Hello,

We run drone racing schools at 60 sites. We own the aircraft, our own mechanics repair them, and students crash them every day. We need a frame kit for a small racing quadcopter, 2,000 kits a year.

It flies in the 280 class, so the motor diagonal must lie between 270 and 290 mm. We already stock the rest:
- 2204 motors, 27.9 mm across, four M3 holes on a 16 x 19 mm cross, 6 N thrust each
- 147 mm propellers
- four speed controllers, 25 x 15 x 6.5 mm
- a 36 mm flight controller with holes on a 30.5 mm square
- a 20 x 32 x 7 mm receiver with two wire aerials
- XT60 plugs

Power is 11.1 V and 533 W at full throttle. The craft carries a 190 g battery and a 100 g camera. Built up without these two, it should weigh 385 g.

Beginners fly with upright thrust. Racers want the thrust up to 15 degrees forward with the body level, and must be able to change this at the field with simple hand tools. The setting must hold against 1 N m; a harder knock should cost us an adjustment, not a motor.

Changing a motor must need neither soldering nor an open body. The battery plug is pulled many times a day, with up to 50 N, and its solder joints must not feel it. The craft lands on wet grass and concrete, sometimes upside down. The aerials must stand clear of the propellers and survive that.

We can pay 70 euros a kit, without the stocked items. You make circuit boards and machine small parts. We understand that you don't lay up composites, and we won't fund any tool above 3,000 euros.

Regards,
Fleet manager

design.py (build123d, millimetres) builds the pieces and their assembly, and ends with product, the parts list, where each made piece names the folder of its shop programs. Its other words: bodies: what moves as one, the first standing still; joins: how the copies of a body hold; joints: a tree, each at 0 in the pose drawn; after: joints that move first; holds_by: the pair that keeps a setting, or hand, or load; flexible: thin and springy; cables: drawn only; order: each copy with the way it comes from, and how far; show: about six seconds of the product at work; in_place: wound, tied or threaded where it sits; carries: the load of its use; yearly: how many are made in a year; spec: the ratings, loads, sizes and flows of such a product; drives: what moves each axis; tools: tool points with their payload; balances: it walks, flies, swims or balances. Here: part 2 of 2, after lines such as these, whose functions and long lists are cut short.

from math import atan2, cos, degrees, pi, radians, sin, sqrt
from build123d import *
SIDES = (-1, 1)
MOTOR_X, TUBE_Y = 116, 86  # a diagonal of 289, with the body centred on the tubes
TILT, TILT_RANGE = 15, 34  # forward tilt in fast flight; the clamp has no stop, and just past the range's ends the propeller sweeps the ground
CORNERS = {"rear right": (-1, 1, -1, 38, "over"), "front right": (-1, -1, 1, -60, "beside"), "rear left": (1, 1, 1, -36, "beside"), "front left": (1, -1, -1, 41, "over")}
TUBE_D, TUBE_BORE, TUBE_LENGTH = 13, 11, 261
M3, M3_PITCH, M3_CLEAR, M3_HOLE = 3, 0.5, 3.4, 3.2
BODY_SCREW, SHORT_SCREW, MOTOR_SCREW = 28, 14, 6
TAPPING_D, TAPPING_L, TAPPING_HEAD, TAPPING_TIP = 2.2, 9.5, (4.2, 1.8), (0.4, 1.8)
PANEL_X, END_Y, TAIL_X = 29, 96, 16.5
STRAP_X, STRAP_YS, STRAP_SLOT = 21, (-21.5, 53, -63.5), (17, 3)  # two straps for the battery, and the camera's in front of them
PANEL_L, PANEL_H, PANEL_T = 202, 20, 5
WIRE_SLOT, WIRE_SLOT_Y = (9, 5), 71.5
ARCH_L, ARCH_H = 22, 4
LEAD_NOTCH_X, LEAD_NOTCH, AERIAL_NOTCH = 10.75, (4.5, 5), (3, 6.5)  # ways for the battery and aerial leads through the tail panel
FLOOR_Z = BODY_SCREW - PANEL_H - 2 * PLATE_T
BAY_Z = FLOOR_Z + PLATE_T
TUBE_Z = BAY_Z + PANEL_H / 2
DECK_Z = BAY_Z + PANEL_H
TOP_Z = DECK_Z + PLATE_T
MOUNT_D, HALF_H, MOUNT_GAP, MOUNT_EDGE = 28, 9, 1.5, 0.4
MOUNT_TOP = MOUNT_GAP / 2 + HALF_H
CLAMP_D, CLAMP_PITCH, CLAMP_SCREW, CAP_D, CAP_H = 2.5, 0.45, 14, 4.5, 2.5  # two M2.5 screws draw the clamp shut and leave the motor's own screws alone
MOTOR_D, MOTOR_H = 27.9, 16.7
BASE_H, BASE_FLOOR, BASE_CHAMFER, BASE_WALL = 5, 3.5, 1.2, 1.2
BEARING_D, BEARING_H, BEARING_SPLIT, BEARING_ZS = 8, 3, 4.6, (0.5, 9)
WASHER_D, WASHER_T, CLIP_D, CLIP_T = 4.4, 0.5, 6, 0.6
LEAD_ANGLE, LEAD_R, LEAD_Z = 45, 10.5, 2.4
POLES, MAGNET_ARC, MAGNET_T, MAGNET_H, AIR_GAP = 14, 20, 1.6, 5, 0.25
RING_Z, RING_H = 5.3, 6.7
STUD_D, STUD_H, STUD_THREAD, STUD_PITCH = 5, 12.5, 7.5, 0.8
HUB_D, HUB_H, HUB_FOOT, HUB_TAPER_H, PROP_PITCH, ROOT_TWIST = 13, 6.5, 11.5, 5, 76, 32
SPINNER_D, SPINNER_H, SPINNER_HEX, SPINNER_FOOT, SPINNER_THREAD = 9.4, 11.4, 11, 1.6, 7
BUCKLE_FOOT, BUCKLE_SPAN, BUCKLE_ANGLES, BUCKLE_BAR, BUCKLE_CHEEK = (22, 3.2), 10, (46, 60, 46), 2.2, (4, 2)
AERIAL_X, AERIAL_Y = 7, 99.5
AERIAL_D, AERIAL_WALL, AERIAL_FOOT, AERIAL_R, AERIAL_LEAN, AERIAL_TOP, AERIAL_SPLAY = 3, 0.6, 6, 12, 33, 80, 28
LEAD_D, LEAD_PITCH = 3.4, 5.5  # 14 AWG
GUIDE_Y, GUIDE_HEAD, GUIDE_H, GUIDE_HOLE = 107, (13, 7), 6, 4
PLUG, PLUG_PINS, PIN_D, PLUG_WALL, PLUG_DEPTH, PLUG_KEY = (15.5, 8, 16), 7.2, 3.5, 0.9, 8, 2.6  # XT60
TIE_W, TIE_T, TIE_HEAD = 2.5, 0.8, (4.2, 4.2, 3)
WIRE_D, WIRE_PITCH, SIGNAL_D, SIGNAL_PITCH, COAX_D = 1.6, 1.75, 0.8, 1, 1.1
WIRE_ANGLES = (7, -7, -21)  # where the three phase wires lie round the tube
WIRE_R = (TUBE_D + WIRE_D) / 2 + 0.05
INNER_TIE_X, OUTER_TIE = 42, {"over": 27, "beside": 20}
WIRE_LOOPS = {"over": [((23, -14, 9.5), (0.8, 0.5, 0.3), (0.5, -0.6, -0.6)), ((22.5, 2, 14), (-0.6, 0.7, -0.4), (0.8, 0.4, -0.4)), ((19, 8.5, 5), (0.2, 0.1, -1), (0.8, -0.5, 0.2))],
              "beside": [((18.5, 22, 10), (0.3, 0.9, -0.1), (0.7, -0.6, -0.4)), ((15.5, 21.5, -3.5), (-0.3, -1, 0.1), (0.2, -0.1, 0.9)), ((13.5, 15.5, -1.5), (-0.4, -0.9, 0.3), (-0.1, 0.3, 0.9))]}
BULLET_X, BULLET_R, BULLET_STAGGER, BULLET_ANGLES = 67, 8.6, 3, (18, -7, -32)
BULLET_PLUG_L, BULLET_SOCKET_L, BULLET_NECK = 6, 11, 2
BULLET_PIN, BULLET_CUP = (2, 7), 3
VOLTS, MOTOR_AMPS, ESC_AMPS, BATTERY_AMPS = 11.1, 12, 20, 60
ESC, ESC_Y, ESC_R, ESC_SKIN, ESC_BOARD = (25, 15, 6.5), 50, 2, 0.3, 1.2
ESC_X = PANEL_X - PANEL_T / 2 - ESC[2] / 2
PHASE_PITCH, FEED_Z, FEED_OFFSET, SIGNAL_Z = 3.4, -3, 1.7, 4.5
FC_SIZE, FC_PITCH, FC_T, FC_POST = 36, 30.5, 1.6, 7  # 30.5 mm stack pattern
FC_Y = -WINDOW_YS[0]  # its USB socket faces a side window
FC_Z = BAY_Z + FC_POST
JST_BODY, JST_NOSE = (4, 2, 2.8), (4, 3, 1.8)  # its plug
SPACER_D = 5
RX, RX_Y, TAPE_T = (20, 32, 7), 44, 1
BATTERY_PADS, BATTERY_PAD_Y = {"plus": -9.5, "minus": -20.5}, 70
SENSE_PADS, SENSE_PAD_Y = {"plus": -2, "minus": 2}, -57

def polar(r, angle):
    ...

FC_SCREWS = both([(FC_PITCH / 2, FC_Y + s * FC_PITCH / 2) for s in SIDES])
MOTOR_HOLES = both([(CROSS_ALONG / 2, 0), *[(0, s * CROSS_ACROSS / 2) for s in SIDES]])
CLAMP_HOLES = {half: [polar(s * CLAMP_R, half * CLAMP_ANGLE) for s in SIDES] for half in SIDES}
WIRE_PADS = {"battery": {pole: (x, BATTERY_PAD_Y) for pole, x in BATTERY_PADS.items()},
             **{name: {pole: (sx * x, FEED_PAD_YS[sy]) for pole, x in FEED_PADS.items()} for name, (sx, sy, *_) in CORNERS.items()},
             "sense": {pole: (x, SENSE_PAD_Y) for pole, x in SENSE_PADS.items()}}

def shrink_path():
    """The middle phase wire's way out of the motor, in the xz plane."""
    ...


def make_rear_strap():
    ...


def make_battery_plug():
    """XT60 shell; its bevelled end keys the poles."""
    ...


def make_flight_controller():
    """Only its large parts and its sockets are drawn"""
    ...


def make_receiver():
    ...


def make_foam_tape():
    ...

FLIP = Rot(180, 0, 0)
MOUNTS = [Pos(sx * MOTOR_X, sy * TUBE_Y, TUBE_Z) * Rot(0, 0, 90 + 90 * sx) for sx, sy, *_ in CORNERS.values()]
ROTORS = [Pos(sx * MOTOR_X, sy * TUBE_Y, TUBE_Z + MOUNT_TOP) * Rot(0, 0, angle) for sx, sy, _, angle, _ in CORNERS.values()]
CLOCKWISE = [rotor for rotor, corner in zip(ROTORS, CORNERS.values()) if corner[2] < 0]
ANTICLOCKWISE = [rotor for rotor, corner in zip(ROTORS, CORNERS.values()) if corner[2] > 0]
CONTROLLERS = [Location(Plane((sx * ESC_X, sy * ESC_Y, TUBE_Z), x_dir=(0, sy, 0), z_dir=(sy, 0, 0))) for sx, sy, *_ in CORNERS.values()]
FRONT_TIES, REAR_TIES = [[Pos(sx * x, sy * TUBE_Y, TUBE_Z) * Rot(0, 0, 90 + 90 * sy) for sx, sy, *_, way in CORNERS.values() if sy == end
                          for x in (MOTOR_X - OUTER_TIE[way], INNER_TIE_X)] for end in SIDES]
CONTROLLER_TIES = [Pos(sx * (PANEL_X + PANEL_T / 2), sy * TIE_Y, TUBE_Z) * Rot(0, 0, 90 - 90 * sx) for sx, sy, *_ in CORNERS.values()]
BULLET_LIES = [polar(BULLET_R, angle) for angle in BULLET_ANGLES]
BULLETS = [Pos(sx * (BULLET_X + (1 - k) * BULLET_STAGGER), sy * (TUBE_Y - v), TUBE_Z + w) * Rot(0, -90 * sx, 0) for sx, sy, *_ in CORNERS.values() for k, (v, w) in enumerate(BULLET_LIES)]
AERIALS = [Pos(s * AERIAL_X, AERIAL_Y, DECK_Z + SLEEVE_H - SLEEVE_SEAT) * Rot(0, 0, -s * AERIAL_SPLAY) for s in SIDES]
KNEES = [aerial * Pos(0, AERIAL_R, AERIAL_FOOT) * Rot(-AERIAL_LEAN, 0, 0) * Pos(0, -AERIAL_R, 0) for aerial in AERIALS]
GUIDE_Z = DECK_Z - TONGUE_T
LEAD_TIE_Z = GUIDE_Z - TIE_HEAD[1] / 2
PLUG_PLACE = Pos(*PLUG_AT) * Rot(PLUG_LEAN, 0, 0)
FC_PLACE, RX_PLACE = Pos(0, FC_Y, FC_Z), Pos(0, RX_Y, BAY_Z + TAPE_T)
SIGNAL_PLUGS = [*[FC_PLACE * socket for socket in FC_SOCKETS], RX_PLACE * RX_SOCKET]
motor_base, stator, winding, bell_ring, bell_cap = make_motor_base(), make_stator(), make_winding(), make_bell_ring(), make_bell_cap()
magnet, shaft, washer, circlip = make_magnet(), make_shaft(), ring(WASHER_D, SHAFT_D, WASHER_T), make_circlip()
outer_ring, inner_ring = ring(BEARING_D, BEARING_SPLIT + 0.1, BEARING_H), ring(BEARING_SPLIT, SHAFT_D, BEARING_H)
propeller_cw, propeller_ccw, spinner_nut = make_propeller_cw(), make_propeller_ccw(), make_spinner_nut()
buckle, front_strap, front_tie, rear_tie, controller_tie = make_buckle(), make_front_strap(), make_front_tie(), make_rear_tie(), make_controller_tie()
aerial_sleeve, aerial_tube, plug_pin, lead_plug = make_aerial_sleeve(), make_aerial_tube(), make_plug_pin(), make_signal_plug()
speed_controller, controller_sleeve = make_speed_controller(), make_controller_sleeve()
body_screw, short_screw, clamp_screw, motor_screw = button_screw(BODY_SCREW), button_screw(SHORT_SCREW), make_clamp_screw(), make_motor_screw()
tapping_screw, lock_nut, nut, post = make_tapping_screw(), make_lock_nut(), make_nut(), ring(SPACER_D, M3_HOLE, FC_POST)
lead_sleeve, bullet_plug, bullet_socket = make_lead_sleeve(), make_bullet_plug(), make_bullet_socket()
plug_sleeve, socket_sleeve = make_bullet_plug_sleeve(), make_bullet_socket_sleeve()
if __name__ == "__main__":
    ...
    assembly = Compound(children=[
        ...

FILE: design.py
        *[rotor * Pos(0, 0, z) * inner_ring for rotor in ROTORS for z in BEARING_ZS],  # Bearing inner ring
        *[rotor * shaft for rotor in ROTORS],  # Shaft
        *[rotor * washer for rotor in ROTORS],  # Shaft washer
        *[rotor * Pos(0, 0, -CLIP_T) * circlip for rotor in ROTORS],  # Circlip
        *[rotor * bell_cap for rotor in CLOCKWISE],  # Bell cap CW
        *[rotor * bell_cap for rotor in ANTICLOCKWISE],  # Bell cap CCW
        *[rotor * Pos(0, 0, RING_Z) * bell_ring for rotor in ROTORS],  # Bell ring
        *[rotor * Rot(0, 0, 360 * k / POLES) * magnet for rotor in ROTORS for k in range(POLES)],  # Magnet
        *[rotor * Pos(0, 0, MOTOR_H) * propeller_cw for rotor in CLOCKWISE],  # Propeller CW
        *[rotor * Pos(0, 0, MOTOR_H) * propeller_ccw for rotor in ANTICLOCKWISE],  # Propeller CCW
        *[rotor * Pos(0, 0, MOTOR_H + HUB_H) * spinner_nut for rotor in CLOCKWISE],  # Spinner nut CW
        *[rotor * Pos(0, 0, MOTOR_H + HUB_H) * spinner_nut for rotor in ANTICLOCKWISE],  # Spinner nut CCW
        *[place * speed_controller for place in CONTROLLERS],  # Speed controller
        *[place * controller_sleeve for place in CONTROLLERS],  # Controller sleeve
        *[place * controller_tie for place in CONTROLLER_TIES],  # Controller tie
        *[place * front_tie for place in FRONT_TIES],  # Front tube tie
        *[place * rear_tie for place in REAR_TIES],  # Rear tube tie
        *[place * bullet_plug for place in BULLETS],  # Bullet plug
        *[place * plug_sleeve for place in BULLETS],  # Bullet plug sleeve
        *[place * bullet_socket for place in BULLETS],  # Bullet socket
        *[place * socket_sleeve for place in BULLETS],  # Bullet socket sleeve
        FC_PLACE * make_flight_controller(),  # Flight controller-1
        *[Pos(x, y, BAY_Z) * post for x, y in FC_SCREWS],  # Stack post
        *[Pos(x, y, FLOOR_Z) * FLIP * short_screw for x, y in FC_SCREWS],  # Stack screw
        *[Pos(x, y, FC_Z + FC_T) * nut for x, y in FC_SCREWS],  # Stack nut
        Pos(0, RX_Y, BAY_Z) * make_foam_tape(),  # Foam tape-1
        RX_PLACE * make_receiver(),  # Receiver-1
        *[place * lead_plug for place in SIGNAL_PLUGS],  # Signal plug
        Pos(0, STRAP_YS[0], TOP_Z) * front_strap,  # Front strap-1
        Pos(0, STRAP_YS[1], TOP_Z) * make_rear_strap(),  # Rear strap-1
        Pos(0, STRAP_YS[2], TOP_Z) * front_strap,  # Camera strap-1
        *[Pos(BUCKLE_FOOT[0], y, TOP_Z + BUCKLE_FOOT[1]) * Rot(0, -angle, 0) * buckle for y, angle in zip(STRAP_YS, BUCKLE_ANGLES)],  # Buckle
        *[Pos(s * AERIAL_X, AERIAL_Y, DECK_Z) * aerial_sleeve for s in SIDES],  # Aerial sleeve
        *[place * aerial_tube for place in AERIALS],  # Aerial tube
        PLUG_PLACE * make_battery_plug(),  # Battery plug-1
        *[PLUG_PLACE * Pos(s * PLUG_PINS / 2, 0, 0) * plug_pin for s in SIDES],  # Plug pin
    ])


# ---------------------------------------------------------------- cables

def on_frame(place, way):
    return ["frame", list(place), list(way)]


def on_arm(n, points, carried=0):
    """Places and headings from motor n's axis: inboard along the tube, toward the body's middle, and up. The first so many tilt with its mount."""
    name = list(CORNERS)[n]
    sx, sy = CORNERS[name][:2]
    return [[name + " mount" if i < carried else "frame", [sx * (MOTOR_X - u), sy * (TUBE_Y - v), TUBE_Z + w], [-sx * du, -sy * dv, dw]]
            for i, ((u, v, w), (du, dv, dw)) in enumerate(points)]


def along_tube(k, ties, bullet):
    """Where wire k passes the edges of its tie, and where it lies at so many millimetres from its connector's joint."""
    joint = MOTOR_X - BULLET_X - k * BULLET_STAGGER
    points = [(u, *polar(WIRE_R, WIRE_ANGLES[1 - k])) for u in ties] + [(joint + u, *BULLET_LIES[1 - k]) for u in bullet]
    return [(point, (1, 0, 0)) for point in sorted(points)]


def motor_wire(n, k):
    """Wire k (-1, 0, 1) of motor n: from the winding through the sleeve, round its loop and under the outer tie to its bullet plug."""
    way = list(CORNERS.values())[n][-1]
    pitch, tie, angle = k * WIRE_PITCH, OUTER_TIE[way], LEAD_ANGLE if way == "beside" else -LEAD_ANGLE
    sleeve = [((edge @ t + Vector(0, -pitch, MOUNT_TOP)).rotate(Axis.Z, angle), (edge % t).rotate(Axis.Z, angle)) for edge in shrink_path().edges().filter_by(GeomType.LINE).sort_by(Axis.X) for t in (0, 1)]
    loop = [(Vector(place) + Vector(side).normalized() * pitch, heading) for place, heading, side in WIRE_LOOPS[way]]
    run = along_tube(k, (tie - TIE_W / 2, tie + TIE_W / 2), (-BULLET_PLUG_L - BULLET_NECK, BULLET_CUP - BULLET_PLUG_L))
    return on_arm(n, sleeve + loop + run, len(sleeve) + 1)


def controller_wire(n, k):
    """From its bullet socket under the inner tie and through the side panel's slot to the speed controller."""
    tie = MOTOR_X - INNER_TIE_X
    run = along_tube(k, (tie - TIE_W / 2, tie + TIE_W / 2), (BULLET_SOCKET_L - BULLET_CUP, BULLET_SOCKET_L + BULLET_NECK))
    return on_arm(n, [*run, ((MOTOR_X - PANEL_X, TUBE_Y - WIRE_SLOT_Y - 0.05, k * (WIRE_PITCH + 0.2)), (1, 0.35, 0.1 * k)),
                      ((MOTOR_X - ESC_X, TUBE_Y - ESC_Y - ESC[0] / 2, k * PHASE_PITCH), (0, 1, 0))])


def feed_wire(n, pole):
    """Long enough to lift its speed controller out of the bay; a front one runs low beside the flight controller's posts, under the way of a USB plug."""
    name = list(CORNERS)[n]
    sx, sy = CORNERS[name][:2]
    x = ESC_X + (FEED_OFFSET if pole == "minus" else -FEED_OFFSET)
    low = [on_frame((sx * (x - back), y, BAY_Z + WIRE_D), (-sx * lean, 1, 0)) for back, y, lean in ((1, FC_Y + 3, 0.1), (2.2, FC_Y + FC_PITCH / 2, 0.2))] if sy < 0 else []
    pad = on_frame((*WIRE_PADS[name][pole], BAY_Z + WIRE_D / 2), (-sx * (1.2 if low and pole == "plus" else 0.3), -sy, 0))
    return [on_frame((sx * x, sy * (ESC_Y - ESC[0] / 2), TUBE_Z + FEED_Z), (0, -sy, 0)), *low, pad]


def plug_tail(n, core, way=-1):
    """Where a core (-1, 0, 1) enters signal plug n, or leaves it."""
    return on_frame((SIGNAL_PLUGS[n] * Pos(core * SIGNAL_PITCH, JST_BODY[1], 0)).position, Plane(SIGNAL_PLUGS[n]).y_dir * way)


def signal_core(n, core):
    """From speed controller n to the flight controller's rear edge; a front one passes beside the board, over the way of a USB plug, and turns back."""
    sx, sy = list(CORNERS.values())[n][:2]
    x, z = sx * ESC_X + sy * core * SIGNAL_PITCH, TUBE_Z + SIGNAL_Z
    start = on_frame((x, sy * (ESC_Y - ESC[0] / 2), z), (0, -sy, 0))
    if sy > 0:
        return [start, plug_tail((3 + sx) // 2, core)]
    end = plug_tail(3 * (1 + sx) // 2, core)
    turn = abs(x - end[1][0]) / 2
    return [start, on_frame((x, FC_Y - 3, z + 1.5), (0, 1, 0.05)), on_frame((x, end[1][1], z), (0, 1, -0.2)),
            on_frame((x - sx * turn, end[1][1] + turn, (z + end[1][2]) / 2), (-sx, 0, -0.3)), end]


def battery_lead(pole):
    """It lies flat on its pad, under the rear tube and through the tail panel, which keep it from peeling, and then rises through the guide."""
    s = 1 if pole == "plus" else -1
    x, passage, low = -TAIL_X + s * LEAD_PITCH / 2, -TAIL_X + s * (TAIL_X - LEAD_NOTCH_X), BAY_Z + LEAD_D / 2
    return [*[on_frame(place, (0, 1, 0)) for place in ((BATTERY_PADS[pole], BATTERY_PAD_Y, low), (passage, TUBE_Y + 1, low), (passage, END_Y - 1, low))],
            *[on_frame((x, GUIDE_Y, z), UP) for z in (LEAD_TIE_Z, GUIDE_Z + GUIDE_H - 2)],
            on_frame((PLUG_PLACE * Pos(s * PLUG_PINS / 2, 0, 0)).position, Plane(PLUG_PLACE).z_dir)]


def aerial_lead(n):
    """Over the rear tube and through the tail panel. Its last 31 mm, bared of the braid, are the aerial, so it ends on no terminal; its tube slides on and off it"""
    x, foot, bend = SIDES[n] * AERIAL_X, GUIDE_Z + 0.5, 3.3 * COAX_D
    return [on_frame((x, RX_Y + RX[1] / 2, BAY_Z + TAPE_T + RX[2] / 2), (0, 1, 0)), on_frame((x, TUBE_Y - 1, TUBE_Z + TUBE_D / 2 + COAX_D), (0, 1, 0)),
            on_frame((x, TUBE_Y + 5.5, TUBE_Z + 5), (0, 1, -1)), on_frame((x, AERIAL_Y - bend, foot - bend), (0, 1, 0)), on_frame((x, AERIAL_Y, foot), UP),
            on_frame((AERIALS[n] * Pos(0, 0, AERIAL_FOOT)).position, UP),
            *[on_frame(place.position, Plane(place).z_dir) for place in (KNEES[n], KNEES[n] * Pos(0, 0, AERIAL_TOP - 2))]]


def copies(piece, n, each=1):
    """The copies of a piece that belong to corner n."""
    return [f"{piece}-{n * each + k + 1}" for k in range(each)]


def every(piece, count):
    return copies(piece, 0, count)


def motor_case(n):
    return copies("Motor base", n) + copies("Stator", n) + copies("Winding", n) + copies("Lead sleeve", n) + copies("Bearing outer ring", n, 2)


def motor_bell(n):
    return [f"Bell cap {HANDED[n]}"] + [c for piece, each in (("Bell ring", 1), ("Magnet", POLES), ("Shaft", 1), ("Shaft washer", 1), ("Circlip", 1), ("Bearing inner ring", 2)) for c in copies(piece, n, each)]


HANDED = ["CW-1", "CCW-1", "CCW-2", "CW-2"]  # the copy of a handed piece at each corner
UP, DOWN = [0, 0, 1], [0, 0, -1]
NUMBERED = list(enumerate(CORNERS))


def bullet_steps(part, outboard):
    """Each sleeved plug or socket comes along its tube."""
    return [{"put": [metal, sleeve], "from": [outboard * CORNERS[name][0], 0, 0], "travel": BULLET_PIN[1] + 1}
            for n, name in NUMBERED for metal, sleeve in zip(copies(part, n, 3), copies(f"{part} sleeve", n, 3))]


def flight(turns, tilts):
    return {**{f"{name} rotor": 360 * turns[n] * CORNERS[name][2] for n, name in NUMBERED}, **{f"{name} tilt": tilts for name in CORNERS}}


MOTOR = "2204 outrunner motor 2300 rpm/V 11.1 V 12 A"
ESC_UNIT = f"brushless speed controller {ESC_AMPS} A 11.1 V with 5 V output, sleeved"
BULLET_UNITS = {"Bullet plug": "gold bullet plug 2 mm 20 A, sleeved", "Bullet socket": "gold bullet socket 2 mm 20 A, sleeved"}
STRAP_UNIT = "hook-and-loop battery strap 15 x 220 with buckle"
PLUG_UNIT = "XT60 battery plug 60 A"
STUD_HANDS = {"CW": "left-hand", "CCW": "right-hand"}  # so that the propeller's drag tightens its nut
BLACK, ANODISED = "black plastic", "black anodised"
CORE_COLOURS = {-1: "brown plastic", 0: "red plastic", 1: "orange plastic"}  # ground, 5 V, signal
POLE_COLOURS = {"plus": "#c02838 rubber", "minus": "black rubber"}

product = {
    "name": "Quadcopter",
    "yearly": 2000,
    "pieces": {
        "Power board": {"folder": "power_board", "material": "FR4", "finish": BLACK},
        "Deck": {"folder": "deck", "material": "FR4", "finish": BLACK},
        "Side panel": {"folder": "side_panel", "material": "acetal (POM)", "finish": BLACK, "threads": [{"male": False, "d": M3, "pitch": M3_PITCH, "from": [0, PANEL_H / 2, PANEL_T / 2], "to": [0, ARCH_H - PANEL_H / 2, PANEL_T / 2]}]},
        "Tail panel": {"folder": "tail_panel", "material": "acetal (POM)", "finish": BLACK},
        "Lead guide": {"folder": "lead_guide", "material": "acetal (POM)", "finish": BLACK},
        "Upper mount": {"folder": "upper_mount", "material": "aluminium 6061-T6", "finish": ANODISED,
                        "threads": [{"male": False, "d": CLAMP_D, "pitch": CLAMP_PITCH, "from": [x, y, MOUNT_GAP / 2], "to": [x, y, MOUNT_TOP]} for x, y in CLAMP_HOLES[1]]},
        "Lower mount": {"folder": "lower_mount", "material": "aluminium 6061-T6", "finish": ANODISED},
        "Aerial sleeve": {"folder": "aerial_sleeve", "material": "TPU", "finish": BLACK},
        "Aerial tube": {"folder": "aerial_tube", "material": "LDPE", "finish": BLACK},
        "Tube": {"bought": f"roll-wrapped carbon tube {TUBE_D} x {TUBE_BORE} x {TUBE_LENGTH}", "material": "carbon fibre", "finish": "#2c2c2e plastic", "grams": 14},
        "Body screw": {"bought": f"ISO7380 M3x{BODY_SCREW}", "finish": "stainless steel"},
        "Body nut": {"bought": "ISO10511 M3"},
        "Waist screw": {"bought": f"ISO7380 M3x{SHORT_SCREW}", "finish": "stainless steel"},
        **{screw: {"bought": f"TAPPING {TAPPING_D}x{TAPPING_L}", "finish": "blackened steel"} for screw in ("Floor screw", "Guide screw")},
        "Clamp screw": {"bought": f"ISO4762 M{CLAMP_D}x{CLAMP_SCREW}", "finish": "blackened steel"},  # with a nylon locking patch to DIN 267-28, which still locks after easing
        "Motor screw": {"bought": f"ISO10642 M3x{MOTOR_SCREW}", "finish": "blackened steel"},
        "Motor base": {"bought": MOTOR, "material": "aluminium", "finish": ANODISED, "grams": 3.6,
                       "threads": [{"male": False, "d": M3, "pitch": M3_PITCH, "from": [x, y, 0], "to": [x, y, BASE_FLOOR]} for x, y in MOTOR_HOLES]},
        "Stator": {"bought": MOTOR, "material": "electrical steel", "finish": "steel", "grams": 4},
        "Winding": {"bought": MOTOR, "material": "copper", "finish": "copper", "grams": 4},
        "Lead sleeve": {"bought": MOTOR, "material": "rubber", "finish": "#303032 rubber"},
        "Bearing outer ring": {"bought": MOTOR, "material": "bearing steel 100Cr6", "finish": "steel", "grams": 0.5},
        "Bearing inner ring": {"bought": MOTOR, "material": "bearing steel 100Cr6", "finish": "steel", "grams": 0.2},
        "Shaft": {"bought": MOTOR, "material": "stainless steel 420", "finish": "steel", "grams": 0.9},
        "Shaft washer": {"bought": MOTOR, "material": "brass", "finish": "brass", "grams": 0.03},
        "Circlip": {"bought": MOTOR, "material": "spring steel", "finish": "blackened steel", "grams": 0.08},
        **{f"Bell cap {hand}": {"bought": MOTOR, "material": "aluminium", "finish": ANODISED, "grams": 3.2,
                                "threads": [{"male": True, "d": STUD_D, "pitch": STUD_PITCH, "left": hand == "CW", "from": [0, 0, MOTOR_H + STUD_H], "to": [0, 0, MOTOR_H + STUD_H - STUD_THREAD]}]} for hand in STUD_HANDS},
        "Bell ring": {"bought": MOTOR, "material": "steel", "finish": "blackened steel", "grams": 4},
        "Magnet": {"bought": MOTOR, "material": "neodymium", "finish": "nickel", "grams": 0.22},
        "Propeller CW": {"bought": "propeller 6 x 3 inch, clockwise", "material": "PA6-GF30", "finish": "#48484a plastic", "grams": 3},
        "Propeller CCW": {"bought": "propeller 6 x 3 inch, anticlockwise", "material": "PA6-GF30", "finish": "#48484a plastic", "grams": 3},
        **{f"Spinner nut {hand}": {"bought": f"bullet propeller nut M5, {thread} thread", "material": "aluminium", "finish": "chrome", "grams": 1.2,
                                   "threads": [{"male": False, "d": STUD_D, "pitch": STUD_PITCH, "left": hand == "CW", "from": [0, 0, 0], "to": [0, 0, SPINNER_THREAD]}]} for hand, thread in STUD_HANDS.items()},
        "Speed controller": {"bought": ESC_UNIT, "material": "FR4", "finish": "dark green plastic", "grams": 5},
        "Controller sleeve": {"bought": ESC_UNIT, "material": "PVC", "finish": "dark grey plastic", "grams": 0.5},
        **{tie: {"bought": "cable tie 100 x 2.5", "material": "PA6", "finish": BLACK, "flexible": True} for tie in ("Controller tie", "Front tube tie", "Rear tube tie", "Lead tie")},
        **{part: {"bought": unit, "material": "brass", "finish": "gold"} for part, unit in BULLET_UNITS.items()},
        **{f"{part} sleeve": {"bought": unit, "material": "rubber", "finish": "black rubber"} for part, unit in BULLET_UNITS.items()},
        "Flight controller": {"bought": "flight controller 36 x 36, 5 V, with gyro, barometer and buzzer", "material": "FR4", "finish": "dark green plastic", "grams": 6},
        "Stack post": {"bought": f"nylon spacer {SPACER_D} x {M3_HOLE} x {FC_POST}", "material": "PA6", "finish": BLACK},
        "Stack screw": {"bought": f"ISO7380 M3x{SHORT_SCREW}", "material": "PA6", "finish": BLACK},
        "Stack nut": {"bought": "ISO4032 M3", "material": "PA6", "finish": BLACK},
        "Foam tape": {"bought": "double-sided foam pad 18 x 30 x 1", "material": "foam", "finish": "dark grey foam"},
        "Receiver": {"bought": "radio receiver 2.4 GHz 5 V with two aerials", "material": "ABS", "finish": BLACK, "grams": 5},
        "Signal plug": {"bought": "JST-SH plug, 3 poles", "material": "PA6", "finish": "white plastic"},
        "Front strap": {"bought": STRAP_UNIT, "material": "fabric", "finish": "#2a2a2c fabric", "grams": 2.5},
        "Rear strap": {"bought": STRAP_UNIT, "material": "fabric", "finish": "#2a2a2c fabric", "grams": 2.5},
        "Camera strap": {"bought": STRAP_UNIT, "material": "fabric", "finish": "#2a2a2c fabric", "grams": 2.5},
        "Buckle": {"bought": STRAP_UNIT, "material": "acetal (POM)", "finish": BLACK},
        "Battery plug": {"bought": PLUG_UNIT, "material": "PA6", "finish": "#ffd26a plastic"},
        "Plug pin": {"bought": PLUG_UNIT, "material": "brass", "finish": "gold"},
    },
    "bodies": {"frame": ["Power board-1"],
               **{f"{name} mount": copies("Upper mount", n) + copies("Lower mount", n) + copies("Clamp screw", n, 2) + copies("Motor screw", n, 4) + motor_case(n) for n, name in NUMBERED},
               **{f"{name} rotor": motor_bell(n) + [f"Propeller {HANDED[n]}", f"Spinner nut {HANDED[n]}"] for n, name in NUMBERED}},
    # At 250 N across its slits a tube holds 3.4 N m in the two side panels. The acetal settles to 1.5 N m; drawn up once more after a week, it keeps 2.3 N m at 16 MPa.
    "joins": [*[[panel, tube, "clamp"] for panel in every("Side panel", 2) for tube in every("Tube", 2)],
              *[[f"Aerial sleeve-{n}", "Lead guide-1", "press"] for n in (1, 2)],
              *[[f"Aerial tube-{n}", f"Aerial sleeve-{n}", "press"] for n in (1, 2)],
              ["Foam tape-1", "Power board-1", "glue"], ["Receiver-1", "Foam tape-1", "glue"],  # the pad's own adhesive
              # The signal and bullet plugs hold by their sprung contacts and pull out by hand
              *[[plug, socket, "press"] for plug, socket in zip(every("Bullet plug", 12), every("Bullet socket", 12))],
              *[[plug, "Flight controller-1", "press"] for plug in every("Signal plug", 6)], ["Signal plug-7", "Receiver-1", "press"],
              *[[tie, tube, "tie"] for ties, tube in (("Front tube tie", "Tube-1"), ("Rear tube tie", "Tube-2")) for tie in every(ties, 4)],
              *[[f"Controller tie-{n + 1}", held, "tie"] for n, name in NUMBERED for held in (f"Controller sleeve-{n + 1}", f"Side panel-{(3 + CORNERS[name][0]) // 2}")]],
    "joints": [*[{"name": f"{name} tilt", "type": "hinge", "on": "frame", "moves": f"{name} mount", "at": list(MOUNTS[n].position), "axis": [1, 0, 0], "range": [-TILT_RANGE, TILT_RANGE],
                  "after": {f"{name} rotor": 90 - CORNERS[name][3]}, "holds_by": [f"Upper mount-{n + 1}", f"Tube-{(3 + CORNERS[name][1]) // 2}"]} for n, name in NUMBERED],
               *[{"name": f"{name} rotor", "type": "hinge", "on": f"{name} mount", "moves": f"{name} rotor", "at": list(ROTORS[n].position), "axis": UP} for n, name in NUMBERED]],
    # Direct drive: 9.55 / 2300 rpm/V = 0.0042 N m an ampere, at 12 A and at a burst of 15 A; 25,500 rpm unloaded at 11.1 V
    "drives": [{"joint": f"{name} rotor", "by": [f"Stator-{n + 1}", f"Bell ring-{n + 1}"], "rated": 0.05, "peak": 0.062, "speed": 153000, "brake": False} for n, name in NUMBERED],
    "tools": [{"on": "Deck-1", "at": [0, 0, TOP_Z], "payload_kg": 0.29}],  # a 190 g battery and 100 g of camera
    "balances": True,
    # Battery rail: the pilot's three-cell pack on the XT60 plug, 11.1 V, 48 A at full throttle and 60 A in a burst, through two 14 AWG leads to the power board.
    # This rail has no switch, and no fuse, whose blowing would drop the craft: pulling the plug cuts all drives, and the speed controllers throttle back on a flat pack.
    # Each speed controller, rated 20 A: 11.1 V, 12 A (15.5 A in a burst on a full pack of 12.6 V) from its pair of pads through two thin-walled 20 AWG wires.
    # Three more go to its motor through 20 A bullet connectors, soldered into the wires on the arm, where any two are swapped to reverse it; no brake or encoder, it reads back-EMF.
    # 5 V rail, 1 A: from the rear right speed controller through its three-core signal lead to the flight controller, and on through a three-core lead to the receiver.
    # The other three signal leads carry throttle and ground. The flight controller stops the motors on disarm or lost signal.
    # A two-core lead, behind a 0.5 A fuse on the power board, brings it the battery's voltage for its buzzer. Plugs with two cores have their middle pole empty.
    "cables": [*[{"d": WIRE_D, "finish": "black rubber", "through": wire(n, k)} for wire in (motor_wire, controller_wire) for n in range(4) for k in (-1, 0, 1)],
               *[{"d": WIRE_D, "finish": finish, "through": feed_wire(n, pole)} for n in range(4) for pole, finish in POLE_COLOURS.items()],
               *[{"d": LEAD_D, "finish": finish, "through": battery_lead(pole)} for pole, finish in POLE_COLOURS.items()],
               *[{"d": SIGNAL_D, "finish": finish, "through": signal_core(n, core)} for n in range(4) for core, finish in CORE_COLOURS.items() if core or n == 0],
               *[{"d": SIGNAL_D, "finish": finish, "through": [plug_tail(6, core, 1), plug_tail(4, core)]} for core, finish in CORE_COLOURS.items()],
               *[{"d": SIGNAL_D, "finish": POLE_COLOURS[pole], "through": [on_frame((SENSE_PADS[pole], SENSE_PAD_Y, BAY_Z), UP), plug_tail(5, core)]} for pole, core in (("plus", 1), ("minus", -1))],
               *[{"d": COAX_D, "finish": "grey plastic", "through": aerial_lead(n)} for n in range(2)]],
    "order": [
        # On the bare floor the battery, sense and feed leads are soldered first, their joints are lacquered, and each is stuck down beside its pad with a bead of silicone
        # The speed controllers, bought with their wires and bullet sockets and dipped in lacquer before soldering, hang on their feed leads until they are tied
        {"put": ["Power board-1"]},
        {"put": every("Stack screw", 4), "from": DOWN, "travel": 15},
        {"put": every("Stack post", 4), "from": UP, "travel": 15},
        {"put": ["Flight controller-1"], "from": UP, "travel": 15},
        {"put": every("Stack nut", 4), "from": UP, "travel": 10},  # each is locked with a drop of lacquer
        {"put": ["Foam tape-1"], "from": UP, "travel": 10},
        {"put": ["Receiver-1"], "from": UP, "travel": 15},
        # Each panel stands in its slots and is screwed fast before the next piece comes
        *[step for panel, screws in (("Side panel-1", copies("Floor screw", 0, 4)), ("Side panel-2", copies("Floor screw", 1, 4)), ("Tail panel-1", ["Floor screw-9"]))
          for step in ({"put": [panel], "from": UP, "travel": 25}, {"put": screws, "from": DOWN, "travel": 12})],
        {"put": every("Tube", 2), "from": [-1, 0, 0], "travel": 170},  # up to a depth stop 99 beyond the far panel, which centres them
        *[{"put": copies("Speed controller", n) + copies("Controller sleeve", n), "from": UP, "travel": 20} for n, name in NUMBERED],
        {"put": every("Controller tie", 4), "in_place": "tied"},
        *bullet_steps("Bullet socket", -1),  # each has passed out through its panel's slot, one at a time
        {"put": every("Signal plug", 5), "from": [0, 1, 0], "travel": 6},
        {"put": ["Signal plug-6", "Signal plug-7"], "from": [0, -1, 0], "travel": 6},
        {"put": ["Lead guide-1"], "from": UP, "travel": 10},  # over the battery and aerial leads, with the bay open
        {"put": ["Guide screw-1"], "from": UP, "travel": 12},
        {"put": ["Lead tie-1"], "in_place": "tied"},
        {"put": every("Aerial sleeve", 2), "from": UP, "travel": 10},
        {"put": every("Aerial tube", 2), "from": UP, "travel": 10},
        {"group": "deck", "steps": [
            {"put": ["Deck-1"]},
            {"put": ["Front strap-1", "Rear strap-1", "Camera strap-1"], "in_place": "threaded"},
            {"put": every("Buckle", 3), "from": [1, 0, 0], "travel": 10}]},  # each buckle comes sewn to its strap
        {"put": ["@deck"], "path": [[0, -20, 0], [0, 0, 30]]},  # it slides back until its two slots stop on the aerial sleeves
        {"put": every("Body screw", 6) + every("Waist screw", 2), "from": UP, "travel": BODY_SCREW + 2},  # the waist screws take a threadlocker for plastics
        {"put": every("Body nut", 6), "from": DOWN, "travel": 8},  # to 0.2 N m over their drag: the corners first, which locks the tubes, then the tail pair
        {"put": ["Battery plug-1", *every("Plug pin", 2)], "from": [0, -1, 0], "travel": 20},  # soldered to its leads, which alone carry it
        # The motor screws go in once, at 0.35 N m with medium threadlocker
        *[step for n, name in NUMBERED for step in (
            {"group": f"{name} motor", "steps": [
                {"put": copies("Upper mount", n)},
                {"put": motor_case(n) + motor_bell(n), "from": UP, "travel": 10},
                {"put": copies("Motor screw", n, 4), "from": DOWN, "travel": 15}]},
            {"put": [f"@{name} motor"], "from": UP, "travel": 20},
            {"put": copies("Lower mount", n), "from": DOWN, "travel": 15},
            # A setting block, level or cut at the wanted tilt, lies under the mount's flat face and against the tube's end, which stands 0.5 proud
            {"put": copies("Clamp screw", n, 2), "from": DOWN, "travel": 20})],
        *bullet_steps("Bullet plug", 1),  # they come on the motor's wires
        {"put": every("Front tube tie", 4) + every("Rear tube tie", 4), "in_place": "tied"},
        {"put": [f"Propeller {copy}" for copy in HANDED], "from": UP, "travel": 20},
        {"put": [f"Spinner nut {copy}" for copy in HANDED], "from": UP, "travel": 15}],
    "show": [{"move": flight((3, 3, 3, 3), 0), "seconds": 1.5, "steady": True}, {"move": flight((7, 5, 5, 7), 0), "seconds": 1.5, "steady": True},
             {"move": flight((7, 5, 5, 7), TILT), "seconds": 1}, {"move": flight((12, 9, 10, 11), TILT), "seconds": 2, "steady": True}],
    "carries": [{"on": ["Deck-1"], "newtons": 2.9}],
    # The watts are those of full throttle, at which each motor stands in 10 m/s of its propeller's wash; a hover takes about a fifth of them.
    "spec": {"grams": 385, "volts": VOLTS, "watts": 4 * VOLTS * MOTOR_AMPS,
             "loads": [*[{"on": mount, "newtons": 6, "way": UP} for mount in every("Upper mount", 4)], *[{"joint": f"{name} tilt", "newton_metres": 1} for name in CORNERS]]},
}
